Fabrication shops that weld steel frames and brackets in batches need a six-axis arc welding robot arm. It stands on the floor beside the fixture. It carries its own wire, feeder and torch, so that no drum or boom takes up room in the cell. The shops run the robots themselves for two shifts a day and pay for their repairs. Cables, drives and seals must therefore be replaceable on site, and the axes easy to set to zero again.

The air holds spatter, grinding dust and fumes. Cables that catch on fixtures are the commonest cause of stoppages. If the torch strikes the work, the robot must stop. If one of the three main axes runs away at full speed, something must halt it mechanically.

This is a middle-priced product: a fair purchase price matters, but not at the expense of service life. The maker is a machine builder with its own machining shop. Tooling has to pay for itself within two years' sales, and skilled fitters are scarce.

| Target or limit | Value |
|---|---|
| Reach, vertical axis to wrist centre | 1.8 m |
| Payload on the tool flange, torch included | 6 kg, centred up to 150 mm ahead of the flange and 80 mm off its axis |
| Speed | main axes at least 140°/s, wrist axes at least 270°/s |
| Repeatability at the wire tip | ±0.1 mm |
| Mass without wire | at most 260 kg |
| Base with its sockets, in plan | at most 600 × 500 mm |
| Existing plinths | four M16 anchors on 300 × 350 mm |
| Wire | 1.2 mm, on 15 kg spools to EN ISO 544 |
| Welding current | 350 A at 60 % duty, no cooling water |
| Supply from the cabinet | 220 V AC, 3 kW |
| Protection | IP54 |
| Volume | 400 a year |

The designer's answer:

## What the reach and payload ask for

The shoulder stands 200 mm ahead of the vertical axis. The lower arm is 770 mm long. The wrist centre lies 825 mm ahead of the elbow axis and 200 mm above it, which is √(825² + 200²) = 849 mm away. Reach is 200 + 770 + 849 = 1,819 mm.

The payload's centre can be √(250² + 80²) = 262 mm from the wrist centre, so it asks 6 × 9.81 × 0.262 = 15.4 N m of J4 and J5. J6 sees 6 × 9.81 × 0.08 = 4.7 N m. With the arm stretched level, J2 holds about 680 N m. That is an estimate from the link masses, still to be tested.

## Where the weight and the cables go

| Choice | Taken | Alternative, and why it loses |
|---|---|---|
| Wire spool | on the turret | On the elbow, 16 kg adds 16 × 9.81 × 0.77 = 121 N m. J2 would then hold 800 of its 890 N m. |
| J2 balance | none | A spring or gas balancer is one more unit to service, and J2 holds its load without it. |
| Torch cable | through hollow J4 and J6 | Outside the forearm it catches on fixtures. |
| Wrist motors | in the forearm, with belts | Behind the elbow, their shafts would need J4's bore, where the cables need the room. |

The 200 mm elbow offset lifts J4 clear of J3. Its bore is open at the rear, and the feeder stands straight behind it.

## Torque and speed, axis by axis

| Axis | Motor torque × ratio | Rated / peak, N m | Needed | Speed |
|---|---|---|---|---|
| J1 | 7.7 × 126 | 755 / 2,200 | no weight to hold; 146 kg m² to accelerate (estimate: 2 × 570 J/2.79²) | 160°/s |
| J2 | 7.7 × 145 | 890 / 2,650 | about 680 | 160°/s |
| J3 | 4 × 126 | 400 / 1,020 | about 170 (estimate) | 169°/s |
| J4 | 0.64 × 87 | 30 / 90 | 15.4, plus the wrist | 301°/s |
| J5 | 0.48 × 80 | 22 / 43 | 15.4, plus the wrist | 338°/s |
| J6 | 0.48 × 41.6 | 16 / 32 | 4.7 | 535°/s |

Rated torque is the product less gear losses, or the reducer's limit where that is lower. J4 is rated lower still, at 30 N m against its reducer's 39. J1 to J3 use cycloidal reducers, whose own bearings carry the arm. J4 and J5 use strain wave units, which are short and free of play. At full speed the motors turn at 3,400 to 4,500 rpm, above their rated 2,500 to 3,000 rpm. Every axis motor has a brake.

## Getting J6 through a hollow wrist

J6 needs a 44 mm bore, so its motor cannot sit on the axis. A belt (72:16) drives a shaft inside the J5 trunnion. A bevel pair (21:14) and a spur pair (74:12) follow: 4.5 × 1.5 × 6.17 = 41.6. The flange runs in a 60 × 90 × 13 crossed roller bearing.

Gears have play, and here it matters. The wire tip is about 67 mm off the J6 axis, so 3 arcmin moves it 67 × 0.00087 = 0.06 mm. An eccentric sleeve sets the spur mesh and shims set the bevels. This costs a fitter's time, and the controller must move J6 whenever J5 moves.

## Stopping a runaway

Each main axis meets an unhardened pin that bends and is then replaced. A 25 mm pin in S355, which has 345 MPa at that thickness, yields fully at 25³/6 × 345 = 900 N m. J1 brings an estimated 570 J, so its pin bends 570/900 = 0.63 rad, or 36°. J3's 16 mm pin yields at 240 N m and takes about 135 J in 32°. That leaves out a motor still driving, with up to 2,200 N m at J1. How much further it bends the pins has to be worked out, and they must be thicker if a lug could pass. The pin, not the casting, is meant to give way.

## Castings, turned pieces and sheet at 400 a year

| Pieces | Material | Process and what it asks |
|---|---|---|
| Base, turret, lower arm | ductile iron | sand cast round a core, seats milled; draft and 3 mm of stock |
| Elbow, forearm, wrist, their covers | aluminium A356 | sand cast, milled |
| J1 and J2 motor covers | ABS | injection moulded, 3 mm wall |
| J1 and J6 spur gears | 42CrMo4 | turned, hobbed, teeth hardened |
| Cable tube, J4 shaft, trunnion, tool flange | steel C45 | turned |
| Connector plate, feeder shelf, motor plates | steel S235 | laser cut; shelf bent once |
| Cable liners, mouths, clamps | acetal | sawn, turned or cut |
| Torch holder and insulator | phenolic laminate | turned, milled |
| Spool upright, wire guide arm | aluminium 6061-T6 | milled from plate |
| Spool guard | polycarbonate | routed, band bent warm |

Iron has over twice aluminium's stiffness, which suits the long lower arm and the links below it. Beyond J3 low mass counts for more: each kilogram at the elbow costs J2 0.77 × 9.81 = 7.6 N m. Sand patterns suit 400 sets a year. Only the two motor covers need moulds.

Motors, reducers, bearings, belts, bevel gears, feeder, gas valve, collision sensor and torch neck are bought.

## Cables that survive the joints

A 27 mm harness, a 17 mm welding cable and an 8 mm gas hose rise through J1. They fill (27² + 17² + 8²)/49² = 45 % of its acetal liner, which leaves them room to twist. They cross the shoulder in free loops, run inside the lower arm and loop again at the elbow. Clamps hold them at the ends of each flexing run, except that the one in the base only guides the hose.

The usual least bend radius of a flexing rubber cable is about 5 diameters, here 5 × 17 = 85 mm. At the folded elbow the estimate is only 61 mm, so that is missed, and the welding cable may wear early there, which has to be tested. Its loop there must widen to a radius of 85 mm, and will stand out further; its length and its way over J3's full travel have to be worked out. By the same rule the 22 mm torch cable needs 110 mm. J5 bends it up to 110°, starting 48 mm from its axis: on the bores' middle lines that is 48/tan 55° = 34 mm, a miss too. A suppler cable or a wider bow has to be found. At the elbow, a riser with a seat sloped 20° aims the cables past the folded arm.

Every axis motor has its own leads, joined to the harness by flat plugs. Once the base is lifted to free its lower clamp, the harness can be drawn out without cutting anything.

## Building it and mending it

1. The J1 reducer goes into the turret on the bench, and the turret onto the base. The carrier is bolted from below, then the cable tube goes in.
2. The J1 motor, J2 drive and lower arm follow.
3. The elbow, forearm and wrist are built as one unit and hung on J3.
4. Harness, clamps, covers, feeder, torch and spool stand come last.

Links sit on pilots and bolt rings. A key dropped into milled slots, 8 mm wide at J1 to J3 and 6 mm at J4 to J6, finds each zero after a repair. The encoder cell is changed through a hatch. Wrist belts go on together with their pulleys, because the motors slide too little to let a belt over a flange.

With the J2 or J3 motor out, its brake is gone and the arm falls. A dead motor can leave it in any pose, so the repair instructions have a hoist hold all that lies beyond the joint before the motor is unscrewed.

## Verdict on each target

The model that follows has none of the changes called for here and above. All of them hold up its release.

| Target | Verdict |
|---|---|
| Reach 1.8 m | Met: 1,819 mm |
| Payload 6 kg | Holding it is met on rated torque by calculation: J5 keeps 22 − 15.4 = 6.6 N m for the wrist, enough for 6.7 kg at the flange; J2's load and the accelerations are to be tested |
| Speed | To be tested: the gear ratios give 160°/s on the slowest main axes and 301°/s on the slowest wrist axis, but with the motors above their rated speed. Their maker must confirm the torque there, or faster ones be fitted |
| Repeatability ±0.1 mm | To be tested; J6 play alone can take 0.06 mm, and J1's spur pair, with 0.12 mm of play, 0.12/82.5/36.75 × (1,819 + 475) = 0.09 mm with arm and torch stretched. Both have to be summed with the reducers' lost motion |
| Mass 260 kg | Met on an estimate of 228 kg; to be weighed |
| Base 600 × 500 mm | Met: 531 × 416 mm over the connector latches |
| Anchors | Met: four 18 mm holes on 300 × 350 mm |
| Wire spool | Met: 50 mm hub for a 50.5 mm bore, 310 mm inside the guard for a 300 mm spool |
| 350 A at 60 % | Socket, 70 mm² cable and neck are rated for it; the heating of the torch cable inside J4, and of the welding cable once covers close its way, is to be tested |
| 220 V, 3 kW | To be tested; J2 lifting at full speed takes 680 × 2.79 = 1.9 kW and J3 170 × 2.95 = 0.5 kW, before gear and motor losses. Gear losses alone make that 2.4/0.8 = 3 kW, so the controller must cap the axes' joint power |
| IP54 | Missed for the whole arm: the castings' cable ways are open. Covers, with split seals where the cables pass, must close them; the seals' wear where cables twist is to be tested. Gear cases, motors and plugs are meant to reach it; to be tested |
| Stop after a torch strike | Collision switch led out to the signal socket, for the cabinet's stop circuit; to be tested |
| Mechanical stops | To be tested, once the pins' size is settled |
| Cables clear of fixtures | Missed: with the arm upright, the 2 m wire conduit stands about 0.9 m out from J1 and sweeps round with it, so that circle must be kept clear. The conduit and the loops at shoulder and elbow can still catch on a fixture. A guide must lead the conduit along the lower arm, and guards must cover the loops; the bends, the wire's drag and the guards' room over the full travel of both joints have to be worked out |
| On-site repair | Met in part: the harness, the welding cable and J1's reducer and tube seal are freed from below, so the robot must first be lifted off its anchors. The base clamp must open from the connector side, to free the cables in place. Its screw heads look down, 7 mm above the plinth, so another fastening, within reach past the cables behind the connector plate, has to be worked out. For the J1 jobs the robot is bolted to a stand, open below and anchored to the floor, so that nobody works under a hanging load; the maker supplies it with J1's spare parts, and its strength is to be tested. A sling steadies the turret, which can tip once the carrier bolts are out. The reducer and the seal come out of the turret's underside, so the arm is taken off first, held by a hoist, and the turret is then lifted off and laid on a bench before anyone reaches under it |
| 400 a year, tooling payback | Not costed; patterns and moulds against 800 sales, the purchase price and the fitters' hours have to be worked out |

**Weak spots**
- The small J6 pinion bearings last an estimated 8,600 h at constant rated torque and full speed. Two shifts of 8 h use that up in 8,600/16 = 540 days, so their life in real welding has to be worked out, and bigger ones fitted if it is short. They are the first bearings to watch.
- A runaway uses up its stop pin.

design.py (build123d, millimetres) builds the pieces and their assembly, and ends with product, the parts list, where each made piece names the folder of its shop programs. Its other words: bodies: what moves as one, the first standing still; joins: how the copies of a body hold; joints: a tree, each at 0 in the pose drawn; couples: gears, screws, belts and cables; cables: drawn only; order: each copy with the way it comes from, and how far; show: about six seconds of the product at work; stands: false if it is held, hung or bolted down; mounted: what a wall, door or bench holds; yearly: how many are made in a year; spec: the ratings, loads, sizes and flows of such a product; drives: what moves each axis; tools: tool points with their payload; tolerances: datums, sizes and fits that matter, by piece. Part 1 of 5:

FILE: design.py
"""Six-axis arc welding robot, 1.8 m reach and 6 kg payload, with its feeder, spool stand and torch."""

import functools
import math
from typing import NamedTuple

from build123d import *


# ---------------------------------------------------------------- Kinds of feature

PITCH = {3: 0.5, 4: 0.7, 5: 0.8, 6: 1, 8: 1.25, 10: 1.5, 12: 1.75, 14: 1.5}  # ISO 261 coarse threads, and the fine one of the drain plug
TAP_DRILL = {3: 2.5, 4: 3.3, 5: 4.2, 6: 5, 8: 6.8, 10: 8.5, 12: 10.2, 14: 12.5}
CLEAR = {3: 3.4, 4: 4.5, 5: 5.5, 6: 6.6, 8: 9, 10: 11, 12: 13.5}  # ISO 273 medium
CAP_HEAD = {3: (5.5, 2.5), 4: (7, 3), 5: (8.5, 4), 6: (10, 5), 8: (13, 6), 10: (16, 8), 12: (18, 10)}  # ISO 4762: head, key
BUTTON_HEAD = {3: (5.7, 1.65, 2), 4: (7.6, 2.2, 2.5), 5: (9.5, 2.75, 3)}  # ISO 7380: head, height, key
STOCK = 3  # machining stock on castings
DRAFT, LEAST_DRAFT = 1.5, 1.1
LEAD_IN = 0.6  # chamfer at the mouth of a seat
EDGE = 0.5  # chamfer on turned corners
EDGE_BREAK = 0.4  # on the milled edges that a hand meets; not drawn
SLIP = 0.03  # taken off a spigot that slips into an H7 seat
RIM_ONLY = 250  # above this opening, a round face is cut as a ring
PRESS = 0.03  # taken off the seat of a pressed outer ring or pin
TIGHT, BOND = 0.01, 0.02  # added to the shaft in a small inner ring (m5), and to the seat of a bonded outer ring (H7)
SHIM = 0.5  # DIN 988, picked in steps of 0.05 at assembly
ZERO_KEY, SMALL_ZERO_KEY = 8, 6  # at its zero, a setting key drops into a slot on each side of a joint: J1 to J3, and J4 to J6


class Holes(NamedTuple):
    """A pattern drilled from one side. Spots are (y, z), (x, z) or (x, y) on a face square to X, Y or Z."""
    way: str
    level: float
    spots: list
    d: float
    depth: float
    kind: str = "through"  # through, flat, tap, tap through, ream, ream through
    sink: tuple = ()  # counterbore: diameter, depth
    over: float = 0  # metal that may stand above the level


class Bore(NamedTuple):
    """A round seat from its mouth at level; cored is the diameter that is already open."""
    way: str
    level: float
    d: float
    depth: float
    at: tuple = (0, 0)
    cored: float = 0
    fit: bool = False


class Flat(NamedTuple):
    """A face cut down to level inside an outline. Band: only a rim so wide has metal. Free: nothing stands round it."""
    way: str
    level: float
    outline: list
    stock: float = STOCK
    band: float = 0
    free: bool = False


class Turned(NamedTuple):
    """A piece of revolution about Z: its outside and its bore as (diameter, z), from the lower end up."""
    outside: list
    inside: list = []


class Gear(NamedTuple):
    module: float
    teeth: int
    low: float
    high: float
    shift: float = 0
    backlash: float = 0.06


class Servo(NamedTuple):
    frame: float
    pilot: float
    spigot: float
    circle: float
    screw: int
    flange: float
    length: float
    cap: tuple  # encoder cap: diameter, length
    shaft: tuple  # diameter, length from the flange
    key: float  # 0: a flat
    plug: float  # height of the sockets


class Reducer(NamedTuple):
    """A reducer along Z. Its flange seats on z = 0 and stands above it; the output looks up."""
    body: float
    below: float
    above: float
    flange: tuple  # diameter, thickness
    bolts: tuple  # through the flange: circle, number, thread
    output: tuple  # diameter, level of its face
    threads: tuple  # in the output: circle, number, thread, depth
    bore: float
    ratio: float


class Stop(NamedTuple):
    """A tough pin, set so deep in a casting, with a polyurethane sleeve on the end that stands out. In a runaway it bends, and is then changed."""
    d: float
    length: float
    depth: float
    sleeve: float


class Lug(NamedTuple):
    """A stop lug on the lower arm's near face, between two radii of its joint. The pin meets its flank; from flank_end to tip it is bevelled away from the leaning pin."""
    width: float
    inner: float
    outer: float
    root: float
    flank_end: float
    tip: float


class Circlip(NamedTuple):
    """DIN 471: its groove's root, its thickness, the groove's width, and its height at the back and at the lugs."""
    root: float
    thickness: float
    groove: float
    back: float
    lug: float


def ring(circle, count, start=0, at=(0, 0)):
    """Spots evenly spaced on a bolt circle."""
    return [polar(circle / 2, start + 360 * k / count, at) for k in range(count)]


def polar(r, angle, at=(0, 0)):
    return at[0] + r * math.cos(math.radians(angle)), at[1] + r * math.sin(math.radians(angle))


def grid(us, vs):
    return [(u, v) for v in vs for u in us]


def corners(*points):
    """An outline from its corners (u, v, radius), anticlockwise. An outline is a chain of circles (u, v, r), r negative where it is hollow."""
    chain = []
    for before, (u, v, r), after in zip(points[-1:] + points[:-1], points, points[1:] + points[:1]):
        come, go = math.atan2(v - before[1], u - before[0]), math.atan2(after[1] - v, after[0] - u)
        turn = (go - come + math.pi) % math.tau - math.pi
        r = math.copysign(r, turn)
        chain.append((*polar(r / math.cos(turn / 2), math.degrees(come + turn / 2) + 90, (u, v)), r))
    return chain


def oblong(u0, u1, v0, v1, r):
    return corners((u0, v0, r), (u1, v0, r), (u1, v1, r), (u0, v1, r))


def slot(a, b, width):
    return [(*a, width / 2), (*b, width / 2)]


def blend(a, b, r):
    """The circle of radius r that carries an outline smoothly from circle a to circle b."""
    ra, rb, span = abs(r - a[2]), abs(r - b[2]), math.dist(a[:2], b[:2])
    swing = math.degrees(math.acos((ra * ra + span * span - rb * rb) / (2 * ra * span)))
    return (*polar(ra, math.degrees(math.atan2(b[1] - a[1], b[0] - a[0])) + math.copysign(swing, r), a), r)


def inset(outline, by):
    return [(u, v, r - by) for u, v, r in outline]


def arcs(outline):
    """Each circle of an outline with the points where the outline comes onto it and leaves it."""
    normals = []
    for a, b in zip(outline, outline[1:] + outline[:1]):
        lean = max(-1, min(1, (a[2] - b[2]) / math.dist(a[:2], b[:2])))
        lean = round(lean) if abs(lean) > 1 - 1e-10 else lean
        normals.append(math.degrees(math.atan2(b[1] - a[1], b[0] - a[0]) - math.acos(lean)))
    spans = []
    for circle, come, go in zip(outline, normals[-1:] + normals[:-1], normals):
        sweep = (go - come) % 360 if circle[2] > 0 else -((come - go) % 360)
        spans.append((circle, *(polar(circle[2], come + sweep * share, circle) for share in (0, 0.5, 1))))
    return spans


def steps(*runs, bore=False):
    """A turned outline from (diameter, from, to) runs, lowest first, with a chamfer on each corner that stands out."""
    side, points = -1 if bore else 1, []
    for k, (d, low, high) in enumerate(runs):
        below = side * (d - runs[k - 1][0]) if k else 9
        above = side * (d - runs[k + 1][0]) if k + 1 < len(runs) else 9
        first, last = (min(EDGE, rise / 2) for rise in (below, above))
        points += [(d - 2 * side * first, low), (d, low + first)] if below > 0 else [(d, low)]
        points += [(d, high - last), (d - 2 * side * last, high)] if above > 0 else [(d, high)]
    return [p for k, p in enumerate(points) if not k or math.dist(p, points[k - 1]) > 1e-6]


def bored(*runs):
    return steps(*runs, bore=True)


def coned(outline, less, length):
    """A turned outline whose upper end is the lead-in of a lip seal (DIN 3760)."""
    *rest, (d, _), (_, end) = outline
    return [*rest, (d, end - length), (d - less, end)]


def belt_span(teeth, first, second):
    """The distance between two pulleys under an endless belt."""
    r1, r2, span = first * BELT_PITCH / math.tau, second * BELT_PITCH / math.tau, teeth
    for _ in range(20):
        lean = math.asin((r1 - r2) / span)
        span = (teeth * BELT_PITCH - r1 * (math.pi + 2 * lean) - r2 * (math.pi - 2 * lean)) / (2 * math.cos(lean))
    return span


# ---------------------------------------------------------------- Axes and pose

J2_X, J2_Z = -200, 480  # shoulder, ahead of J1 and above the floor
LOWER_ARM = 770
J4_OFFSET = 200
J5_X = -825  # wrist centre, along the forearm from J3
FLANGE_X = -100  # tool face, from the wrist centre
J2_POSE, J3_POSE, J5_POSE = 11, 8.5, -54
RANGES = {"J1": (-165, 165), "J2": (-155, 100), "J3": (-80, 145), "J4": (-190, 190), "J5": (-110, 105), "J6": (-210, 210)}
SHOULDER = (J2_X, J2_Z)
WRIST_CENTRE = (J5_X, 0)
J4_AXIS = (0, J4_OFFSET)

# ---------------------------------------------------------------- Bought drives

BIG_SERVO = Servo(130, 110, 5, 145, 8, 12, 163, (96, 22), (22, 45), 6, 14)  # J1 and J2
MID_SERVO = Servo(110, 95, 5, 130, 8, 12, 154, (74, 20), (19, 38), 6, 14)
SMALL_SERVO = Servo(60, 50, 3, 70, 4, 7, 106, (52, 18), (14, 36), 5, 10)
WRIST_SERVO = Servo(40, 30, 2.5, 46, 4, 8, 105, (36, 16), (8, 18), 0, 5)  # J5 and J6
J1_REDUCER = Reducer(199, 21, 44, (250, 22), (233, 14, 10), (160, 52), (125, 9, 12, 22), 71, 36.75)  # size 100C
J2_REDUCER = Reducer(186, 46, 32, (221, 20), (204, 16, 8), (150, 44), (116, 12, 10, 22), 30, 145)  # size 125N
J3_REDUCER = Reducer(133, 32, 26, (159, 20), (146, 16, 6), (112, 34), (84, 9, 10, 21), 24, 126)  # size 42N
J4_REDUCER = Reducer(100, 3, 30, (124, 14), (112, 12, 4), (100, 57), (88, 12, 5, 13), 47, 50)  # large bore
J5_REDUCER = Reducer(64, 24, 6, (79, 6), (71, 8, 3), (54, -28), (44, 16, 4, 7), 12, 80)  # flat size 17; output below
# The stops are met 3 to 6 degrees past the ranges. At full speed and stretch, with payload, rotor and the fall of the arm, J1 brings 570 J, J2 520 J and J3 135 J.
STOPS = {"J1": Stop(25, 80, 40, 43), "J2": Stop(25, 80, 40, 43), "J3": Stop(16, 60, 34, 32)}
SLEEVE_GRIP = 0.6  # a stop's sleeve is so much narrower than its pin
CASE_GROOVE_Z = -6  # the O-ring on a reducer's spigot
FACE_O_RINGS = {J1_REDUCER: (90, 2.5), J2_REDUCER: (70, 2.5), J3_REDUCER: (50, 2.5)}  # in the output face, inside its bolts
LEAD_BUSH = (13, 25, 29, 2, 9)  # slit rubber bush in a lead hole, fitted when the plugs have passed: bore, shank, rim, rim's thickness, length
NIPPLE = 6  # DIN 71412 A M6, and the plugs of the grease outlets and vents
ROOT_BLEND = 4  # where ribs, lugs and bosses meet their castings

# ---------------------------------------------------------------- Base

FOOT_T, LUG_R, FOOT_HALF = 22, 33, 197
ANCHOR_X, ANCHOR_Y = 150, 175
DRUM_D, DRUM_TOP, DRUM_WALL = 352, 189, 9
DECK = (60, 72)  # the floor under the J1 reducer
J1_OUTPUT_Z = 84
BOX_END, BOX_TOP, BOX_HALF, BOX_NECK = 295, 140, 151, 111
BOX_WINDOW = oblong(-124, 124, 28, 118, 14)
J1_STOP, J1_STOP_Z = (202, 0), 143
STOP_BOSS, STOP_SEAT = 50, 46  # round the large pins, and under their sleeves
TUBE_D, TUBE_SEAT, TUBE_TOP = 60, 62, 226  # cable tube
BASE_CLAMP_X, BASE_CLAMP_Z, BASE_CLAMP_SCREW, CLAMP_SCREW = 116, 48, 35, 31  # harness clamp on a pad under the deck; half the span of its screws and of the other clamps'
LIFTING_EYES = grid((-162, 162), (-140, 140))  # threads for four M12 eyebolts DIN 580, which sweep R27 and come out once the robot is anchored
J1_ZERO = slot((0, DRUM_D / 2 - 2), (0, DRUM_D / 2 + 6), ZERO_KEY)  # on the far side
BASE_EARTH = (100, -61)
# The J1 grease goes in above the reducer and leaves below it: by a gallery under the carrier, and a passage between two of its bolts to the far side.
DRAIN, DRAIN_Y, DRAIN_RIB = (-10, 73), (36, DRUM_D / 2), 24  # x and z of the passage, its ends, the width of its rib
DRAIN_PLUG, DRAIN_GALLERY = (14, 10), (84, 3)  # DIN 906 M14 x 1.5 and its length; diameter and depth
_lugs = [(sx * ANCHOR_X, sy * ANCHOR_Y, LUG_R) for sx, sy in ((-1, -1), (1, -1), (1, 1), (-1, 1))]
_waist = ANCHOR_X - math.sqrt((2 * LUG_R) ** 2 - (FOOT_HALF + LUG_R - ANCHOR_Y) ** 2)
_dips = [(sx * _waist, sy * (FOOT_HALF + LUG_R), -LUG_R) for sx, sy in ((-1, -1), (1, -1), (1, 1), (-1, 1))]
FOOT = [_lugs[0], *_dips[:2], *_lugs[1:3], *_dips[2:], _lugs[3]]
BOX = corners((90, -BOX_NECK, 14), (184, -BOX_NECK, 20), (234, -BOX_HALF, 24), (BOX_END + 6, -BOX_HALF, 12),
              (BOX_END + 6, BOX_HALF, 12), (234, BOX_HALF, 24), (184, BOX_NECK, 20), (90, BOX_NECK, 14))
PLATE_SPOTS = grid((-133, 133), (24, 73, 122)) + grid((-8, 62), (20, 126))
BASE_BELOW = {
    "sole": Flat("-Z", 0, oblong(-190, 305, -214, 214, 30), free=True),
    "relief under the box": Flat("-Z", 5, oblong(190, 320, -170, 170, 10), stock=5),
    "seat of the bolts and the tube": Bore("-Z", DECK[0], 150, TUBE_SEAT - DECK[0], cored=50),
    "tube bore": Bore("-Z", TUBE_SEAT, TUBE_D, J1_OUTPUT_Z - TUBE_SEAT + 1, cored=50, fit=True),
    "anchor holes": Holes("-Z", 0, [lug[:2] for lug in _lugs], 18, FOOT_T),  # M16 anchors
    "dowel holes": Holes("-Z", 0, [(-100, -182), (100, 182)], 12, FOOT_T, "ream through"),  # 12 H7, 415 apart
    "lifting threads": Holes("-Z", 0, LIFTING_EYES, 12, FOOT_T, "tap through"),
    "carrier bolts": Holes("-Z", TUBE_SEAT, ring(*J1_REDUCER.threads[:2]), CLEAR[12], J1_OUTPUT_Z + 7 - TUBE_SEAT),
    "tube screws": Holes("-Z", TUBE_SEAT, ring(76, 4, 45), 5, 12, "tap"),
    "clamp seat": Flat("-Z", BASE_CLAMP_Z, oblong(BASE_CLAMP_X - 14, BASE_CLAMP_X + 14, -48, 48, 10)),
    "clamp screws": Holes("-Z", BASE_CLAMP_Z, grid((BASE_CLAMP_X,), (-BASE_CLAMP_SCREW, BASE_CLAMP_SCREW)), 5, 10.5, "tap"),
    "earth seat": Flat("-Z", TUBE_SEAT, oblong(BASE_EARTH[0] - 12, BASE_EARTH[0] + 26, BASE_EARTH[1] - 11, BASE_EARTH[1] + 11, 10), stock=TUBE_SEAT - DECK[0]),
    "earth screw": Holes("-Z", TUBE_SEAT, [BASE_EARTH], 5, DECK[1] - TUBE_SEAT, "tap through"),
}
BASE_ABOVE = {
    "rim": Bore("+Z", DRUM_TOP + STOCK, DRUM_D + 6, STOCK, cored=DRUM_D - 2 * DRUM_WALL - 6),
    "reducer boss": Bore("+Z", J1_OUTPUT_Z + 4 + STOCK, 190, STOCK, cored=50),
    "carrier seat": Bore("+Z", J1_OUTPUT_Z + 4, J1_REDUCER.output[0], 4, cored=50, fit=True),
    "grease gallery": Bore("+Z", J1_OUTPUT_Z, *DRAIN_GALLERY, cored=50),
    "way down to the drain": Holes("+Z", J1_OUTPUT_Z - DRAIN_GALLERY[1], [(DRAIN[0], DRAIN_Y[0])], 8, J1_OUTPUT_Z - DRAIN_GALLERY[1] - DRAIN[1], "flat"),
    "stop boss": Bore("+Z", J1_STOP_Z + STOCK, STOP_SEAT, STOCK, J1_STOP),
    "anchor and eyebolt seats": Holes("+Z", FOOT_T, [lug[:2] for lug in _lugs] + LIFTING_EYES, 34, 2, "flat"),
    "J1 zero slot": Flat("+Z", DRUM_TOP - 10, J1_ZERO, stock=10),
    "stop pin": Holes("+Z", J1_STOP_Z, [J1_STOP], STOPS["J1"].d - PRESS, STOPS["J1"].depth, "ream"),
}
BASE_BEHIND = {
    "connector face": Flat("+X", BOX_END, oblong(-156, 156, -4, 144, 10), stock=6.5, free=True),
    "plate screws": Holes("+X", BOX_END, PLATE_SPOTS, 5, 10, "tap"),
}
BASE_FAR = {
    "drain seat": Holes("+Y", DRAIN_Y[1] + 4, [DRAIN], DRAIN_RIB, 4, "flat"),
    "drain plug": Holes("+Y", DRAIN_Y[1], [DRAIN], DRAIN_PLUG[0], DRAIN_PLUG[1] + 3, "tap"),
    "drain passage": Holes("+Y", DRAIN_Y[1], [DRAIN], TAP_DRILL[DRAIN_PLUG[0]], DRAIN_Y[1] - DRAIN_Y[0], "flat"),
}
GASKET_T, CONNECTOR_PLATE_T = 1, 6.35
CONNECTOR_PLATE = oblong(-142, 142, 12, 134, 8)
PLATE_X = BOX_END + GASKET_T + CONNECTOR_PLATE_T
HEAVY_SPOTS = [(-100, 73), (-44, 73)]  # motor power and encoders
HEAVY_CUTOUT, HEAVY_SCREWS = (35, 86), grid((-16, 16), (-51.5, 51.5))  # heavy-duty connector size 16B
WELD_SOCKET, GAS_INLET, USER_SOCKET = (18, 50, 25), (60, 50, 14), (98, 50, 20)  # y, z, hole
EARTH_SCREW = (-14, 44)
CELL_AT = (-4, 0)  # first pin of the AA holder
CELL_PEGS = [(CELL_AT[0] + 2.75, 6), (CELL_AT[0] + 49.23, -6)]
BOARD_AT, BOARD, BOARD_HOLES, STANDOFF = (54, 93), (120, 44, 1.6), grid((-55, 55), (-17, 17)), 25  # its parts look at the plate
HATCH, HATCH_WINDOW, HATCH_SCREWS, HATCH_T = oblong(-67, 67, -22, 22, 6), oblong(-54, 54, -14, 14, 8), grid((-60, 60), (0,)), 3.04  # over the cell and the spare cell's plug

# ---------------------------------------------------------------- Turret

TURRET_Z, TURRET_DECK, TURRET_WALL = 191, 305, 9
TURRET_FLARE = [(176, 0), (191, 2), (241, 32), (291, 74), (355, 117), (416, 138), (470, 134)]  # height, lead of the front
J2_BOSS_D, J2_MOTOR_Y, J2_FLANGE_Y = 240, -39, 52
J2_WALL = 22  # between the motor and the grease, which the motor's screws do not pierce
NEAR_SCOOP = [(-37, 410), (-65, 337), (-102, 291), (-138, 257), (-190, 217)]
FAR_SCOOP = [(48, 385), (56, 331), (92, 284), (136, 251), (190, 215)]  # clear of the arm's stop lug
TURRET_SIDE = corners((-345, 185, 6), (186.5, 185, 2), (189, TURRET_DECK + 5, 2), (-38, TURRET_DECK + 5, 8), (-66, 410, 200), (-110, 466, 10), (-345, 466, 6))
J1_FLANGE_Z = J1_OUTPUT_Z + J1_REDUCER.output[1]
J1_WHEEL, J1_PINION = Gear(1.5, 110, 0, 18), Gear(1.5, 32, 0, 22)
J1_MOTOR = (J1_WHEEL.module * (J1_WHEEL.teeth + J1_PINION.teeth) / 2, 0)
J1_WHEEL_Z, J1_PINION_Z, J1_BEARING_Z, J1_MOTOR_Z = 174, 172, 198, 218
J1_SLEEVE_D, J1_WHEEL_BORE, J1_WHEEL_SCREWS = 80, 84, ring(102, 6)
J1_BEARING = (J1_SLEEVE_D, 100, 10)
J1_SEAL, J1_SEAL_Z = (TUBE_D, 80, 8), J1_BEARING_Z + J1_BEARING[2] + 1
WELL = oblong(-24, 179, -73, 73, 14)
HARNESS_PORT, TURRET_CLAMP = oblong(-30, 34, 252, 286, 12), (2, 152, 252)
SPOOL_PAD_Y, SPOOL_BOLTS = -186, grid((-43, 57), (213, 271))
J2_STOP_R, J2_STOP_ANGLES = 135, (177, -122)  # from upright
J2_STOPS = [polar(J2_STOP_R, 90 + angle, SHOULDER) for angle in J2_STOP_ANGLES]
J1_LUG, J1_LUG_WIDTH = corners((-208, 170, 4), (-180, 170, 3), (-179.5, 185, 1), (-160, 186, 3), (-160, 256, 3), (-210, 256, 3)), 34
J1_LUG_PAD = (-152, 232)  # behind the lug: its back and its top
J1_LUG_RIB = corners((-124, 156, 3), (-100, 156, 3), (-100, 195, 3), (-150, 195, 3))  # it ties the pad to the reducer's flange, and feeds it as the casting freezes
SIDE_POCKET_END, PINION_POCKET = 132, (56, 44)  # the core runs on beside the motor well up to this x; diameter and depth
J2_ZERO_R, J2_ZERO_BLOCK = (121.5, 138), (22, 14)  # foot and top of the zero block, from J2; its width and thickness
J2_COVER_SCREWS = ring(216, 5, 90)
J2_LEAD_Z = J2_Z - 108
J2_LEAD_SLOT = slot((J2_X - 11.5, J2_LEAD_Z), (J2_X + 11.5, J2_LEAD_Z), 15)  # passes the flat plugs of the motor's leads
J1_COVER_SCREWS = grid((-8, 70, 148), (-78.5, 78.5))
TURRET_BELOW = {
    "flange seat": Bore("-Z", J1_FLANGE_Z - 6, 310, 6, cored=176),
    "underside": Bore("-Z", TURRET_Z - 7, 357, 7, cored=300),
    "underside of the motor well": Flat("-Z", TURRET_Z, oblong(150, 210, -100, 100, 10), stock=7),
    "case spigot": Bore("-Z", J1_FLANGE_Z, J1_REDUCER.body, 24, cored=176, fit=True),
    "bearing boss": Bore("-Z", J1_BEARING_Z - 5, 124, 5, cored=70),
    "wheel bearing": Bore("-Z", J1_BEARING_Z, J1_BEARING[1] + BOND, J1_BEARING[2], cored=70, fit=True),
    "relief for the inner ring": Bore("-Z", J1_SEAL_Z - 1, 91, 1, cored=70),
    "tube seal": Bore("-Z", J1_SEAL_Z, J1_SEAL[1], J1_SEAL[2], cored=70, fit=True),
    "case bolts": Holes("-Z", J1_FLANGE_Z, ring(*J1_REDUCER.bolts[:2], 180 / J1_REDUCER.bolts[1]), 10, 21, "tap"),
    "grease ports": Holes("-Z", J1_BEARING_Z, grid((0,), (-58, 58)), NIPPLE, 26, "tap through"),
    "J1 zero slot": Flat("-Z", TURRET_Z + 10, J1_ZERO, stock=10),
}
TURRET_ABOVE = {
    "cover face": Flat("+Z", TURRET_DECK, oblong(-36, 196, -98, 98, 10), stock=6, band=32),
    "motor seat": Flat("+Z", J1_MOTOR_Z, oblong(J1_MOTOR[0] - 67, J1_MOTOR[0] + 67, -67, 67, 11), stock=5),
    "motor pilot": Bore("+Z", J1_MOTOR_Z, BIG_SERVO.pilot, 6, J1_MOTOR, fit=True),
    "pinion pocket": Bore("+Z", J1_MOTOR_Z - 6, *PINION_POCKET, J1_MOTOR),
    "motor screws": Holes("+Z", J1_MOTOR_Z, ring(BIG_SERVO.circle, 4, 45, J1_MOTOR), 8, 10, "tap"),
    "cover screws": Holes("+Z", TURRET_DECK, J1_COVER_SCREWS, 4, 9, "tap"),
    "clamp seat": Flat("+Z", TURRET_CLAMP[2], oblong(TURRET_CLAMP[0] - 52, TURRET_CLAMP[0] + 52, TURRET_CLAMP[1] - 14, TURRET_CLAMP[1] + 14, 10), stock=4),
    "way to the clamp": Flat("+Z", TURRET_CLAMP[2], oblong(TURRET_CLAMP[0] - 26, TURRET_CLAMP[0] + 26, TURRET_CLAMP[1] - 54, TURRET_CLAMP[1] - 4, 10), stock=8),
    "clamp screws": Holes("+Z", TURRET_CLAMP[2], grid((TURRET_CLAMP[0] - CLAMP_SCREW, TURRET_CLAMP[0] + CLAMP_SCREW), TURRET_CLAMP[1:2]), 5, 10.5, "tap"),
}
TURRET_NEAR = {
    "motor and cover face": Bore("-Y", J2_MOTOR_Y - 12, J2_BOSS_D + 3, 12, SHOULDER, cored=96),
    "spool pad": Flat("-Y", SPOOL_PAD_Y, oblong(-66, 80, 192, 292, 10), free=True),
    "motor pilot": Bore("-Y", J2_MOTOR_Y, BIG_SERVO.pilot, J2_WALL + 1, SHOULDER, cored=96, fit=True),
    "motor screws": Holes("-Y", J2_MOTOR_Y, ring(BIG_SERVO.circle, 4, 45, SHOULDER), 8, 15, "tap"),
    "cover screws": Holes("-Y", J2_MOTOR_Y, ring(216, 5, 90, SHOULDER), 5, 13, "tap"),
    "lead slot": Flat("-Y", J2_MOTOR_Y + 18, J2_LEAD_SLOT, stock=18),
    "rib before the zero block": Flat("-Y", J2_FLANGE_Y - J2_ZERO_BLOCK[1], oblong(J2_X - 24, J2_X + 24, J2_Z + J2_ZERO_R[0], J2_Z + J2_ZERO_R[1] + 6, 10), stock=44),
    "grease inlet": Holes("-Y", J2_MOTOR_Y, [polar(76, 0, SHOULDER)], NIPPLE, J2_WALL + 1, "tap through"),
    "stand bolts": Holes("-Y", SPOOL_PAD_Y, SPOOL_BOLTS, 10, 18, "tap"),
}
TURRET_FAR = {
    "reducer face": Bore("+Y", J2_FLANGE_Y + 10, J2_BOSS_D + 3, 10, SHOULDER, cored=170),
    "stop seats": Holes("+Y", J2_FLANGE_Y + 12, J2_STOPS, STOP_SEAT, 12, "flat", over=5),
    "zero block": Flat("+Y", J2_FLANGE_Y, oblong(J2_X - 20, J2_X + 20, J2_Z + J2_ZERO_R[0] - 6, J2_Z + J2_ZERO_R[1] + 6, 10)),
    "J2 zero slot": Flat("+Y", J2_FLANGE_Y - J2_ZERO_BLOCK[1] - 0.5, slot((J2_X, J2_Z + J2_ZERO_R[0] + 6), (J2_X, J2_Z + J2_ZERO_R[1] + 4), ZERO_KEY), stock=J2_ZERO_BLOCK[1] + 0.5),
    "case spigot": Bore("+Y", J2_FLANGE_Y, J2_REDUCER.body, J2_REDUCER.below + 2, SHOULDER, cored=170, fit=True),
    "case bolts": Holes("+Y", J2_FLANGE_Y, ring(*J2_REDUCER.bolts[:2], 0, SHOULDER), 8, 18, "tap"),
    "stop pins": Holes("+Y", J2_FLANGE_Y, J2_STOPS, STOPS["J2"].d - PRESS, STOPS["J2"].depth, "ream"),
}
COVER_WALL, COVER_ROOT = 3, 1.6  # inside corners have the root's radius, and the corners behind them one wall more
J1_COVER, J1_COVER_H, J1_COVER_BRIM = oblong(-28, 180, -73.5, 73.5, 16), 83, oblong(-32, 184, -85, 85, 20)
J2_COVER = [(232, 0), (232, 3), (204, 3), (203, 12), (194, 13.5), (193, 22), (182, 24), (168, 197)]  # diameter, height
J2_COVER_CROWN, J2_COVER_RIM = (126, 116, 6), 8  # the raised end: diameters at its foot and top, height; the height of the rim round the screws
J1_GUSSET, SCREW_NICHE = (11, 34), 7  # the ribs beside each screw of the J1 cover: reach, height; a rib's distance from its screw
J2_COVER_ROUND, J2_COVER_DUCT = 18, (23, 114, 92, 174)  # duct for the leads: half width, reach at root and tip, length

# ---------------------------------------------------------------- Lower arm (z along it from J2)

_hip, _head = (0, 0, 96), (0, LOWER_ARM, 81)
ARM = [_hip, blend(_hip, _head, -3650), _head, blend(_head, _hip, -3650)]
ARM_PARTING, ARM_WALL = 135, 7
ARM_ROWS = [(-110, 96, 8, 150), (0, 96, 8, 154), (110, 98, 22, 165), (230, 99, 34, 170), (350, 96, 37, 169), (470, 92, 37, 165),
            (590, 94, 32, 163), (690, 103, 14, 161), (770, 106, 6, 155), (870, 106, 6, 150)]  # z, crown of the near face, its fall over 100 mm, far face
ARM_OVALS = [[(0, z - 16, 26), (0, z + 16, 26)] for z in (259, 537)]
J2_OUTPUT_Y, J3_FLANGE_Y = J2_FLANGE_Y + J2_REDUCER.output[1], 72
J3_OUTPUT_Y = J3_FLANGE_Y + J3_REDUCER.output[1]
J2_WEB_Y, J3_WEB_Y = 118, 124
ARM_DISHES = [([(0, 0, 77), (0, 160, 44)], J2_WEB_Y + STOCK), ([(0, 630, 42), (0, LOWER_ARM, 62)], J3_WEB_Y + STOCK)]
CLAMP_Z = (120, 660)  # the clamps stand so far from the J2 and J3 bolts that the cables rise gently over their heads
ARM_EARTH = (46, 62)
J3_ZERO_Y, J3_ZERO_R = 88, (86, 104)
J2_LUG, J3_LUG = Lug(44, 117, 149, 110, 77, 60), Lug(28, 90, 116, 120, 87, 77)
J3_LUG_ANGLE, LUG_BEVEL = 28, 37  # from the arm's middle line; steeper than a pin leans
J2_LUG_PAD = (184, J2_WEB_Y - 1)  # the wall is thick behind the J2 lug, up to this z and y
ARM_NEAR = {
    "shoulder face": Bore("-Y", J2_OUTPUT_Y - 5 - STOCK, 186, STOCK),
    "elbow face": Bore("-Y", J3_OUTPUT_Y - 5 - STOCK, 156, STOCK, (0, LOWER_ARM)),
    "J2 output seat": Bore("-Y", J2_OUTPUT_Y - 5, J2_REDUCER.output[0], 5, fit=True),
    "J3 output seat": Bore("-Y", J3_OUTPUT_Y - 5, J3_REDUCER.output[0], 5, (0, LOWER_ARM), fit=True),
    "J2 bolts": Holes("-Y", J2_OUTPUT_Y, ring(*J2_REDUCER.threads[:2]), CLEAR[10], J2_WEB_Y + STOCK - J2_OUTPUT_Y),
    "J3 bolts": Holes("-Y", J3_OUTPUT_Y, ring(*J3_REDUCER.threads[:2], 0, (0, LOWER_ARM)), CLEAR[10], J3_WEB_Y + STOCK - J3_OUTPUT_Y),
    "J2 zero slot": Flat("-Y", J2_LUG.tip + 5, slot((0, J2_ZERO_R[0] + 6), (0, J2_ZERO_R[1] + 2), ZERO_KEY), stock=5),
    "J3 zero slot": Flat("-Y", J3_ZERO_Y + 7, slot((0, LOWER_ARM - J3_ZERO_R[1] - 3), (0, LOWER_ARM - J3_ZERO_R[0] + 3), ZERO_KEY), stock=7),
}
ARM_FAR = {
    "J2 bolt seat": Bore("+Y", J2_WEB_Y + STOCK, 138, STOCK, cored=0),
    "J3 bolt seat": Bore("+Y", J3_WEB_Y + STOCK, 106, STOCK, (0, LOWER_ARM)),
    "lower clamp seat": Flat("+Y", J2_WEB_Y, oblong(-42, 42, CLAMP_Z[0] - 80, CLAMP_Z[0] + 28, 10)),
    "upper clamp seat": Flat("+Y", J3_WEB_Y, oblong(-42, 42, CLAMP_Z[1] - 28, CLAMP_Z[1] + 80, 10)),
    "lower clamp screws": Holes("+Y", J2_WEB_Y, grid((-CLAMP_SCREW, CLAMP_SCREW), CLAMP_Z[:1]), 5, 10, "tap"),
    "upper clamp screws": Holes("+Y", J3_WEB_Y, grid((-CLAMP_SCREW, CLAMP_SCREW), CLAMP_Z[1:]), 5, 10, "tap"),
    "earth seat": Flat("+Y", J2_WEB_Y, oblong(ARM_EARTH[0] - 10.5, ARM_EARTH[0] + 10.5, ARM_EARTH[1] - 11, ARM_EARTH[1] + 21, 10)),
    "earth screw": Holes("+Y", J2_WEB_Y, [ARM_EARTH], 5, 10, "tap"),
    "J2 grease outlet": Holes("+Y", J2_WEB_Y, [(0, 0)], NIPPLE, J2_WEB_Y - J2_OUTPUT_Y, "tap through"),  # beyond the reducers, so new grease pushes the old through them
    "J3 grease outlet": Holes("+Y", J3_WEB_Y, [(0, LOWER_ARM)], NIPPLE, J3_WEB_Y - J3_OUTPUT_Y, "tap through"),
}
# Side by side, as place and diameter: robot harness, 70 mm2 welding cable, gas hose. The harness is a loose bundle of its leads in a braided sleeve,
# 15 of them (372 mm2) through J1 and 11 (215 mm2) up the arm, so each lead bends on its own diameter.
BASE_HARNESS, HARNESS = [(15.5, 27), (-8.5, 17), (-24, 8)], [(-15, 22), (6.5, 17), (21, 8)]
IN_TUBE = [(-9.5, 0), (13, -6), (12, 10)]  # their places at the top of the J1 tube, whose liner they fill to 45 percent
BASE_CLAMP, CLAMP, CLAMP_SQUEEZE = (84, 36, 12), (76, 31, 12), 1  # one at each end of every run that flexes
BASE_GROOVES = [*BASE_HARNESS[:2], (BASE_HARNESS[2][0], 10)]  # the hose is only guided there, so a new one is drawn through with the base anchored

# ---------------------------------------------------------------- Elbow (from J3; x back along J4)

CUP_R, CUP_Y, J3_MOTOR_Y, ELBOW_WALL = 91, -18, 16, 7
J3_WALL = 22  # between the motor and the grease
BARREL = (-295, -108)
BARREL_D, BARREL_TAIL_D = 144, 130
NECK_BLEND = 36
NECK = [(0, 0, CUP_R), (-62, 132, -36), (-120, 188, 12), (-256, 172, 22), (-292, 92, -60)]
J4_SEAT_X = -240  # where the J4 reducer stands on its bulkhead
OUTLET, OUTLET_Y = (-132, 81), -27
RIBS_X, RIB_TOP = (-232, -162), J4_OFFSET + 83
J3_STOPS = [polar(104, -90 - angle) for angle in (129, 166)]
SHELF_LUG_Y, SHELF_SCREWS = 10, grid((112,), (-10, 12, 34))
ELBOW_CLAMP = (-180, 110)  # where the clamp's riser is screwed on, so far from J3 that the cables have room to turn beside the folded arm
CABLE_COVER_H, CABLE_COVER_FOOT = 62, ELBOW_CLAMP[1] + CLAMP[2] / 2 + 2  # the cover ends short of its pad, on which the clamp stands
CABLE_PAD, CABLE_COVER = [corners((-266, 128, 30), (x, foot, 40), (-140, foot, r), (-140, 250, 30), (-266, 250, 30)) for x, foot, r in ((-200, 106, 22), (-236, CABLE_COVER_FOOT, 18))]
CABLE_COVER_SCREWS = [(-257.5, 170), (-236, 241.5), (-170, 241.5), (-148.5, 205), (-148.5, 135), (-235.5, 127)]
BELT_PITCH, BELT_W, PULLEY_W = 3, 9, 12.7  # HTD 3M
J4_BELT = (123, 72, 42)  # teeth of the belt, the driven pulley and the motor's; the motor sees 17 times its own inertia, and reaches full speed in 0.12 s
J4_MOTOR = (-belt_span(*J4_BELT), 0)
J4_ZERO_Y, J4_ZERO_X = 3 - BARREL_D / 2, (-306, -281)  # the keyway across the joint: its floor and its ends
GEAR_PLATE_SCREWS = ring(114, 6, 0)
ELBOW_FAR = {
    "reducer and cover face": Flat("+Y", J3_FLANGE_Y, oblong(-286, 96, -96, 256, 30), free=True),
    "shelf lug": Flat("+Y", SHELF_LUG_Y, oblong(94, 140, -34, 58, 10)),
    "case spigot": Bore("+Y", J3_FLANGE_Y, J3_REDUCER.body, J3_REDUCER.below + 1, cored=120, fit=True),
    "case bolts": Holes("+Y", J3_FLANGE_Y, ring(*J3_REDUCER.bolts[:2]), 6, 17, "tap"),
    "stop pins": Holes("+Y", J3_FLANGE_Y, J3_STOPS, STOPS["J3"].d - PRESS, STOPS["J3"].depth, "ream"),
    "cover screws": Holes("+Y", J3_FLANGE_Y, CABLE_COVER_SCREWS, 4, 10, "tap"),
    "clamp screws": Holes("+Y", J3_FLANGE_Y, grid((ELBOW_CLAMP[0] - CLAMP_SCREW, ELBOW_CLAMP[0] + CLAMP_SCREW), ELBOW_CLAMP[1:]), 5, 10.5, "tap"),
    "shelf screws": Holes("+Y", SHELF_LUG_Y, SHELF_SCREWS, 8, 22, "tap through"),
    "J3 zero slot": Flat("+Y", J3_FLANGE_Y - 12, slot((0, -CUP_R - 4), (0, -CUP_R + 7), ZERO_KEY), stock=12),
}
ELBOW_NEAR = {
    "motor seat": Bore("-Y", J3_MOTOR_Y - STOCK, 154, STOCK, cored=80),
    "outlet face": Bore("-Y", OUTLET_Y - STOCK, 72, STOCK, OUTLET, cored=30),
    "motor pilot": Bore("-Y", J3_MOTOR_Y, MID_SERVO.pilot, 6, cored=80, fit=True),
    "motor screws": Holes("-Y", J3_MOTOR_Y, ring(MID_SERVO.circle, 4, 45), 8, 15, "tap"),
    "grease inlet": Holes("-Y", J3_MOTOR_Y, [polar(62.5, 90)], NIPPLE, J3_WALL + 2, "tap through"),
    "outlet screws": Holes("-Y", OUTLET_Y, ring(51, 6, 0, OUTLET), 4, 9, "tap"),
    "J4 zero slot": Flat("-Y", J4_ZERO_Y, slot((BARREL[0] - 4, J4_OFFSET), (J4_ZERO_X[1], J4_OFFSET), SMALL_ZERO_KEY)),
}
ELBOW_FRONT = {
    "front face": Bore("-X", BARREL[0] - 6, BARREL_D + 6, 6, J4_AXIS, cored=114),
    "room of the output flange": Bore("-X", BARREL[0], 128, 22, J4_AXIS, cored=114),
    "bulkhead": Bore("-X", J4_SEAT_X - 4 - STOCK, 110, STOCK, J4_AXIS, cored=68),
    "reducer seat": Bore("-X", J4_SEAT_X - 4, J4_REDUCER.output[0], 4, J4_AXIS, cored=68, fit=True),
    "shaft way": Bore("-X", J4_SEAT_X, 77, 17, J4_AXIS, cored=68),
    "reducer screws": Holes("-X", J4_SEAT_X, ring(*J4_REDUCER.threads[:2], 15, J4_AXIS), CLEAR[5], 17),
}
ELBOW_BEHIND = {
    "rear face": Bore("+X", BARREL[1] + 12, BARREL_D, 12, J4_AXIS, cored=94),
    "gear plate pilot": Bore("+X", BARREL[1], 102, 21, J4_AXIS, cored=94, fit=True),
    "seats of the reducer screws": Holes("+X", J4_SEAT_X + 17, ring(*J4_REDUCER.threads[:2], 15, J4_AXIS), 10, 3, "flat"),
    "plate screws": Holes("+X", BARREL[1], ring(114, 6, 0, J4_AXIS), 5, 11, "tap"),
}
ELBOW_ABOVE = {
    "equipment pads": Flat("+Z", RIB_TOP, oblong(RIBS_X[0] - 14, RIBS_X[1] + 14, -52, 52, 10), stock=6, free=True),
    "equipment threads": Holes("+Z", RIB_TOP, grid(RIBS_X, (-36, 36)), 6, 12, "tap"),
}

# ---------------------------------------------------------------- Forearm (x along J4)

ROOT_X = J4_SEAT_X - J4_REDUCER.output[1]
_tip, _heel, _crown = (J5_X, 0, 48), (-346, -24, 25), (-343, 53, 22)
SIDE_COVER = [_tip, blend(_tip, _heel, -1150), _heel, blend(_heel, _crown, 260), _crown, blend(_crown, _tip, 2300)]
SIDE_Y, BAY_Y, SEAT_Y, FORK_Y, COVER_Y = 76, 67, 66, 60, 93.5  # cover face, floor of the belt bay, motor seat, inside of the fork, outside
SIDE_COVER_WALL, FOREARM_ROOF, SIDE_RIM = 3.5, 6.5, 8.8
TOP_BOSSES = [(-609, 92, 9), (-703, 75, 6)]  # x, top and radius; left blank for a user's equipment
BOSS_RIB = (16, 58)  # under the roof, from the nose to the large boss, which it feeds as the casting freezes: width and lower edge
SIDE_SCREWS_X = ((-795, -690, -575, -458), (-785, -697, -580, -462))  # along the top and the bottom
PULLEY_Y = 74
J5_BELT, J6_BELT = (251, 24, 24), (233, 72, 16)  # teeth of the belt, the driven pulley and the motor's
WRIST_MOTOR_Z = 43
J5_MOTOR, J6_MOTOR = [(J5_X + math.sqrt(belt_span(*belt) ** 2 - WRIST_MOTOR_Z ** 2), WRIST_MOTOR_Z) for belt in (J5_BELT, J6_BELT)]
MOTOR_PLATE, MOTOR_PLATE_T, MOTOR_PLATE_SLOTS = oblong(-42, 42, -22, 22, 7), 3.04, grid((-33, 33), (-12, 12))

HAND_WINDOWS = [oblong(-430, -362, 26, 62, 10), oblong(-648, -602, 28, 60, 10)]  # under the covers, at the sockets of the J5 and the J6 motor
J5_ZERO_R, J5_ZERO_BLOCK = (55, 61), (20, 12)  # from the wrist centre to the key and to the block's end; the block's width and thickness
TRUNNION_BEARING, TRUNNION_BEARING_Y, TRUNNION_CORE = (45, 58, 7), -64, 46
FOREARM_LEAD_HOLE, FOREARM_LEAD_Z = (-395, 10), 13.5  # a plug passes it beside the three other leads
SLEEVE, SLEEVE_SEAT = (45, 2, 256), 24  # wear sleeve in J4: outside, wall, length
SLEEVE_PLAY = 0.5  # its rear end runs in the gear cover with this play, and 3.5 short of the shoulder: 60 K lengthen it by 1.4


def rim_spots(by):
    """The places of a forearm cover's screws, so far inside its edge: three at its ends, the others on its long arcs."""
    ends = [polar(circle[2] - by, angle, circle) for circle, angle in ((_tip, 180), (_heel, -75), (_crown, 70))]
    return ends + [polar(abs(r - by), math.degrees(math.acos((x - u) / abs(r))), (u, v)) for (u, v, r), row in zip(SIDE_COVER[5::-4], SIDE_SCREWS_X) for x in row]


SIDE_SCREWS = rim_spots(4)


def forearm_side(way, motor):
    sign = int(way[0] + "1")
    return {
        "cover face": Flat(way, sign * SIDE_Y, inset(SIDE_COVER, -4), band=17),
        "motor seat": Flat(way, sign * SEAT_Y, oblong(motor[0] - 47, motor[0] + 47, motor[1] - 23, motor[1] + 23, 7), stock=SIDE_Y - SEAT_Y),
        "cover screws": Holes(way, sign * SIDE_Y, SIDE_SCREWS, 3, 8, "tap"),
        "motor plate screws": Holes(way, sign * SEAT_Y, [(motor[0] + u, motor[1] + v) for u, v in MOTOR_PLATE_SLOTS], 4, 9, "tap through"),
    }


FOREARM_FAR = forearm_side("+Y", J5_MOTOR) | {
    "reducer flange seat": Bore("+Y", SIDE_Y, 80.5, SIDE_Y - SEAT_Y, WRIST_CENTRE),
    "reducer bore": Bore("+Y", SEAT_Y, J5_REDUCER.body, 8, WRIST_CENTRE, fit=True),
    "reducer screws": Holes("+Y", SEAT_Y, ring(*J5_REDUCER.bolts[:2], 22.5, WRIST_CENTRE), 3, 7, "tap through"),
    "J5 zero slot": Flat("+Y", FORK_Y - 0.5, slot((J5_X - J5_ZERO_R[1] - 3, 0), (J5_X - J5_ZERO_R[0], 0), SMALL_ZERO_KEY), stock=J5_ZERO_BLOCK[1] + 0.5),
}
FOREARM_NEAR = forearm_side("-Y", J6_MOTOR) | {
    "bearing boss": Bore("-Y", -74, 70, 3, WRIST_CENTRE, cored=TRUNNION_CORE),
    "trunnion bearing": Bore("-Y", -71, TRUNNION_BEARING[1] - PRESS / 2, TRUNNION_BEARING[2], WRIST_CENTRE, cored=TRUNNION_CORE, fit=True),
    "trunnion way": Bore("-Y", TRUNNION_BEARING_Y, 52, 6, WRIST_CENTRE, cored=TRUNNION_CORE),
    "J4 zero slot": Flat("-Y", J4_ZERO_Y, slot((J4_ZERO_X[0], 0), (ROOT_X + 4, 0), SMALL_ZERO_KEY)),
}
FOREARM_BEHIND = {
    "root face": Bore("+X", ROOT_X + 6, BARREL_D + 6, 6, cored=36),
    "reducer pilot": Bore("+X", ROOT_X, J4_REDUCER.body, 4, cored=36, fit=True),
    "sleeve seat": Bore("+X", ROOT_X - 4, SLEEVE[0] - 0.1, SLEEVE_SEAT - 4, cored=36, fit=True),
    "cable way": Bore("+X", ROOT_X - SLEEVE_SEAT, SLEEVE[0] - 2 * SLEEVE[1], 14, cored=36),
    "reducer screws": Holes("+X", ROOT_X, ring(*J4_REDUCER.bolts[:2]), 4, 12.5, "tap"),
}
FOREARM_BELOW = {"lead hole": Holes("-Z", FOREARM_LEAD_Z, [FOREARM_LEAD_HOLE], LEAD_BUSH[1], 10, sink=LEAD_BUSH[2:4], over=1)}
SIDE_COVER_T, SIDE_SCREW_SEAT = COVER_Y - SIDE_Y - GASKET_T, 6

# ---------------------------------------------------------------- Wrist (from the wrist centre; the tool along -x)

WRIST_D, WRIST_FRONT, WRIST_BACK = 106, -86, -48
NEAR_CHEEK, FAR_CHEEK = (-58.5, -25), (28, 58)
J5_OUTPUT_Y = SEAT_Y + J5_REDUCER.output[1]
J6_BEARING, J6_BEARING_X = (60, 90, 13), -71  # crossed rollers
# The J6 gears are set at assembly: the spur pair to 0.02 of play by the eccentric sleeve, the bevels to 0.03 by shims. That is 3 arcmin at the flange, 0.06 at the wire's tip.
# The shim at the bevel pinion's hub sets the pinion. The one under the eccentric sleeve sets the wheel, with its shaft and bearings; the one at the wheel's hub takes up their end float.
J6_RING, J6_PINION = Gear(1, 74, 8, 17, -0.4, 0.01), Gear(1, 12, 0, 10, 0.4, 0.01)  # lapped as a pair after hardening
PINION_AT = (-J6_RING.module * (J6_RING.teeth + J6_PINION.teeth) / 2, 0)
BEVEL_TEETH, BEVEL_MODULE, BEVEL_FACE, BEVEL_THINNING = (14, 21), 1.25, 5, 0.015
# At the peak torque of 32 N m the front 608 bears 1050 N (C0 1370) and the inner 6001 800 N (C0 2360); at rated torque and full speed they last 8600 and 50000 h.
PINION_BEARING, PINION_BEARINGS_X = (8, 22, 7), (-56, -24)  # 608
INPUT_BEARING, INPUT_BEARINGS_Y = (12, 28, 8), (-58, -72)  # 6001
ECCENTRIC_D, ECCENTRICITY, ECCENTRIC_FLAT = 26, 0.2, 10.5  # two screws on its flat turn and lock the sleeve; 20 degrees change the centre distance by 0.07
ECCENTRIC_AT, ECCENTRIC_END = (PINION_AT[0], ECCENTRICITY), PINION_BEARINGS_X[1] + PINION_BEARING[2]
SLEEVE_SHIM = (19, ECCENTRIC_D)
MESH_SCREWS = grid((-36,), (PINION_AT[0] - 5, PINION_AT[0] + 5))
J6_BORE, J6_SEAL, J6_TAIL_SEAL, CHEEK_CAP = 44, (70, 82, 5), (50, 58, 4), (28, 5)
TRUNNION_PILOT, TRUNNION_SCREWS = 31, grid((-12.4, 12.4), (-13.8, 13.8))
J5_OUTPUT_SCREWS = [spot for spot in ring(*J5_REDUCER.threads[:2]) if abs(spot[1]) > 20]  # the six that a straight driver reaches past the bevel room
RETAINER_SCREWS = ring(98, 8)
J6_ZERO = [(*polar(45.5, 22.5), SMALL_ZERO_KEY / 2)]  # a notch for a round key, on the far side
WRIST_AHEAD = {
    "front face": Bore("-X", WRIST_FRONT - 5, WRIST_D + 6, 5, cored=40),
    "bearing seat": Bore("-X", WRIST_FRONT, J6_BEARING[1], J6_BEARING_X - WRIST_FRONT, cored=40, fit=True),
    "gear room": Bore("-X", J6_BEARING_X, 81, 15, cored=40),
    "tail seal": Bore("-X", -56, J6_TAIL_SEAL[1], 5, cored=40, fit=True),
    "cable way": Bore("-X", -51, 52, 6, cored=40),
    "retainer screws": Holes("-X", WRIST_FRONT, RETAINER_SCREWS, 3, 8, "tap"),
}
WRIST_BEHIND = {
    "cap seat": Holes("+X", 33, [PINION_AT], 37, 10, "flat"),
    "bevel room": Bore("+X", 23, CHEEK_CAP[0], 23 - ECCENTRIC_END, PINION_AT, fit=True),
    "pinion way": Holes("+X", ECCENTRIC_END, [PINION_AT], 16.5, 52.5, "flat"),
    "eccentric seat": Bore("+X", ECCENTRIC_END, ECCENTRIC_D, ECCENTRIC_END - PINION_BEARINGS_X[0] + SHIM, ECCENTRIC_AT, fit=True),
}
WRIST_FAR = {
    "cheek face": Flat("+Y", FAR_CHEEK[1], oblong(-92, 50, -52, 52, 10), free=True),
    "reducer room": Bore("+Y", FAR_CHEEK[1], J5_REDUCER.body + 2, 17),
    "output seat": Bore("+Y", FAR_CHEEK[1] - 17, J5_REDUCER.output[0], FAR_CHEEK[1] - 17 - J5_OUTPUT_Y, fit=True),
    "output screws": Holes("+Y", J5_OUTPUT_Y, J5_OUTPUT_SCREWS, CLEAR[4], J5_OUTPUT_Y - FAR_CHEEK[0]),
    "J5 zero slot": Flat("+Y", FAR_CHEEK[1] - 4, slot((-J5_ZERO_R[1] - 3, 0), (-J5_ZERO_R[0], 0), SMALL_ZERO_KEY), stock=4),
    "grease ports": Holes("+Y", FAR_CHEEK[1], grid((J6_BEARING_X + 8,), (-20, 20)), NIPPLE, 25, "tap through"),  # of the spur pair; the bevels are greased under their cap
}
WRIST_NEAR = {
    "cheek face": Flat("-Y", NEAR_CHEEK[0], oblong(-92, 36, -36, 36, 10), free=True),
    "trunnion pilot": Bore("-Y", NEAR_CHEEK[0], TRUNNION_PILOT, 6, fit=True),
    "trunnion screws": Holes("-Y", NEAR_CHEEK[0], TRUNNION_SCREWS, 3, 6.5, "tap"),
    "ways for the output screws and their driver": Holes("-Y", NEAR_CHEEK[0], J5_OUTPUT_SCREWS, 7.5, NEAR_CHEEK[1] - NEAR_CHEEK[0]),
}
WRIST_ABOVE = {"mesh screws": Holes("+Z", 29, MESH_SCREWS, 4, 19, "tap through", (5, 8))}

# ---------------------------------------------------------------- Covers and plates


def side_cover_cuts(side):
    inner, outer = ("-Y", "+Y")[::side]
    notches = {f"screw notch {k + 1}": Flat(outer, side * SIDE_SCREW_SEAT, [(*a, 3.3), (*b, 3.3)], stock=SIDE_COVER_T - SIDE_SCREW_SEAT)
               for k, (a, b) in enumerate(zip(SIDE_SCREWS, rim_spots(-3)))}
    return ({"rim": Flat(inner, 0, inset(SIDE_COVER, -3), stock=2, band=15)},
            notches | {"edge screws": Holes(outer, side * SIDE_SCREW_SEAT, SIDE_SCREWS, CLEAR[3], SIDE_SCREW_SEAT)})


_wheel, _pinion = (0, 0, 61), (*J4_MOTOR, 44.5)
GEAR_PLATE, GEAR_PLATE_T, GEAR_PLATE_PILOT = [(0, 0, 71), (*J4_MOTOR, 49.5)], 12, (102 - 0.1, 6)
GEAR_ROOM = [_wheel, blend(_wheel, _pinion, -12), _pinion, blend(_pinion, _wheel, -12)]
GEAR_COVER_H, GEAR_ROOM_H, GUIDE_BOSS_H, SLEEVE_GUIDE, GEAR_COVER_X = 31, 26.5, 38, 8, BARREL[1] + GEAR_PLATE_T
GEAR_RIM_SCREWS, GEAR_NOTCH_ENDS = [[polar(r, angle) for angle in (0, 80, -80)] for r in (66, 74)]  # their heads lie in open notches
GEAR_WAIST_SCREWS, GEAR_SCREW_SEAT = grid((-62,), (-49, 49)), 18
GEAR_COVER_SCREWS = GEAR_RIM_SCREWS + GEAR_WAIST_SCREWS
J4_BEARING, J4_CIRCLIP, J4_KEY = (55, 72, 9), Circlip(52, 2, 2.15, 5, 7.2), (6, 4, 12)  # 6811; DIN 471; DIN 6885-3
J4_TENSION, NUT_PLATE, NUT_PLATE_T = 1.5, oblong(-31, 31, -31, 31, 7), 4.76  # the motor slides so far each way, and its screws clamp it by a nut plate
NUT_PLATE_HOLES = {"motor screws": Holes("+Z", NUT_PLATE_T, ring(SMALL_SERVO.circle, 4, 45), 4, NUT_PLATE_T, "tap through")}
GEAR_PLATE_BACK = {  # the belt runs dry: the reducer and the bearing have their own seals
    "bearing seat": Bore("+Z", GEAR_PLATE_T, J4_BEARING[1] - PRESS, 11, fit=True),
    "shaft way": Bore("+Z", 1, 67, 1 + GEAR_PLATE_PILOT[1]),
    "motor pilot": Flat("+Z", -0.5, slot(*[(J4_MOTOR[0] + u, 0) for u in (-J4_TENSION, J4_TENSION)], SMALL_SERVO.pilot + 0.1), stock=GEAR_PLATE_T + 0.5),
    "housing screws": Holes("+Z", GEAR_PLATE_T, GEAR_PLATE_SCREWS, CLEAR[5], GEAR_PLATE_T, sink=(9.5, 5.5)),
    "motor screws": Holes("+Z", GEAR_PLATE_T, ring(SMALL_SERVO.circle, 4, 45, J4_MOTOR), 4 + 2 * J4_TENSION, GEAR_PLATE_T),
    "cover screws": Holes("+Z", GEAR_PLATE_T, GEAR_COVER_SCREWS, 3, GEAR_PLATE_T, "tap through"),
}
GEAR_COVER_RIM = {
    "rim": Flat("-Z", 0, inset(GEAR_PLATE, -3), stock=2, free=True),
    "sleeve guide": Bore("-Z", GEAR_ROOM_H, SLEEVE[0] + SLEEVE_PLAY, SLEEVE_GUIDE, fit=True),
    "cable way": Bore("-Z", GEAR_ROOM_H + SLEEVE_GUIDE, SLEEVE[0] - SLEEVE[1], GUIDE_BOSS_H - GEAR_ROOM_H - SLEEVE_GUIDE + 0.5),
}
GEAR_COVER_BACK = {
    **{f"screw notch {k + 1}": Flat("+Z", GEAR_SCREW_SEAT, slot(*ends, 6.6), stock=GEAR_COVER_H - GEAR_SCREW_SEAT) for k, ends in enumerate(zip(GEAR_RIM_SCREWS, GEAR_NOTCH_ENDS))},
    "rim screws": Holes("+Z", GEAR_SCREW_SEAT, GEAR_RIM_SCREWS, CLEAR[3], GEAR_SCREW_SEAT),
    "waist screws": Holes("+Z", GEAR_COVER_H, GEAR_WAIST_SCREWS, CLEAR[3], GEAR_COVER_H, sink=(6.2, GEAR_COVER_H - GEAR_SCREW_SEAT)),
}
CABLE_COVER_RIM = {
    "rim": Flat("-Y", 0, inset(CABLE_COVER, -3), stock=2, free=True),
    "feeder notch": Flat("-Y", 36, oblong(-156, -126, 151, 189, 10), stock=36),
}
CABLE_COVER_BELOW = {"harness notch": Flat("-Z", CABLE_COVER_FOOT + 9, oblong(ELBOW_CLAMP[0] - 30, ELBOW_CLAMP[0] + 28, -12, 54, 10), stock=10)}
CABLE_COVER_BACK = {"screws": Holes("+Y", CABLE_COVER_H, CABLE_COVER_SCREWS, CLEAR[4], CABLE_COVER_H, sink=(7.6, CABLE_COVER_H - 22))}
SHELF_T, SHELF_BEND, SHELF_Z = 4.76, 6, J4_OFFSET - 100
SHELF_X, SHELF_NEAR = (-33, 80, 234), -62  # front of the shelf, front of its web, back
SHELF_WEB_TOP, SHELF_FLAT_Y = SHELF_Z - SHELF_T - SHELF_BEND, SHELF_LUG_Y - SHELF_BEND
SHELF_WEB = corners((SHELF_X[1], SHELF_WEB_TOP + 8, 2), (SHELF_X[1], 66, 6), (96, 56, 6), (96, -24, 6), (141, -24, 5), (143, 38, 52), (SHELF_X[2], 55, 4), (SHELF_X[2], SHELF_WEB_TOP + 8, 2))
SHELF_TOP = corners((SHELF_X[0], SHELF_NEAR, 4), (SHELF_X[2], SHELF_NEAR, 4), (SHELF_X[2], SHELF_FLAT_Y + 8, 2), (SHELF_X[1], SHELF_FLAT_Y + 8, 2), (SHELF_X[1], -8, 4), (SHELF_X[0], -8, 4))
SHELF_SPARE = [(137, 68), (176, 68), (216, 68)]
FEEDER_SCREWS, VALVE_SCREWS = grid((44, 200), (-50, -24)), grid((-22,), (-50, -30))
SHELF_HOLES = {"feeder screws": Holes("+Z", SHELF_Z, FEEDER_SCREWS, 5, SHELF_T, "tap through"), "valve screws": Holes("+Z", SHELF_Z, VALVE_SCREWS, 4, SHELF_T, "tap through")}
FEEDER_MOTOR = (109, -22)
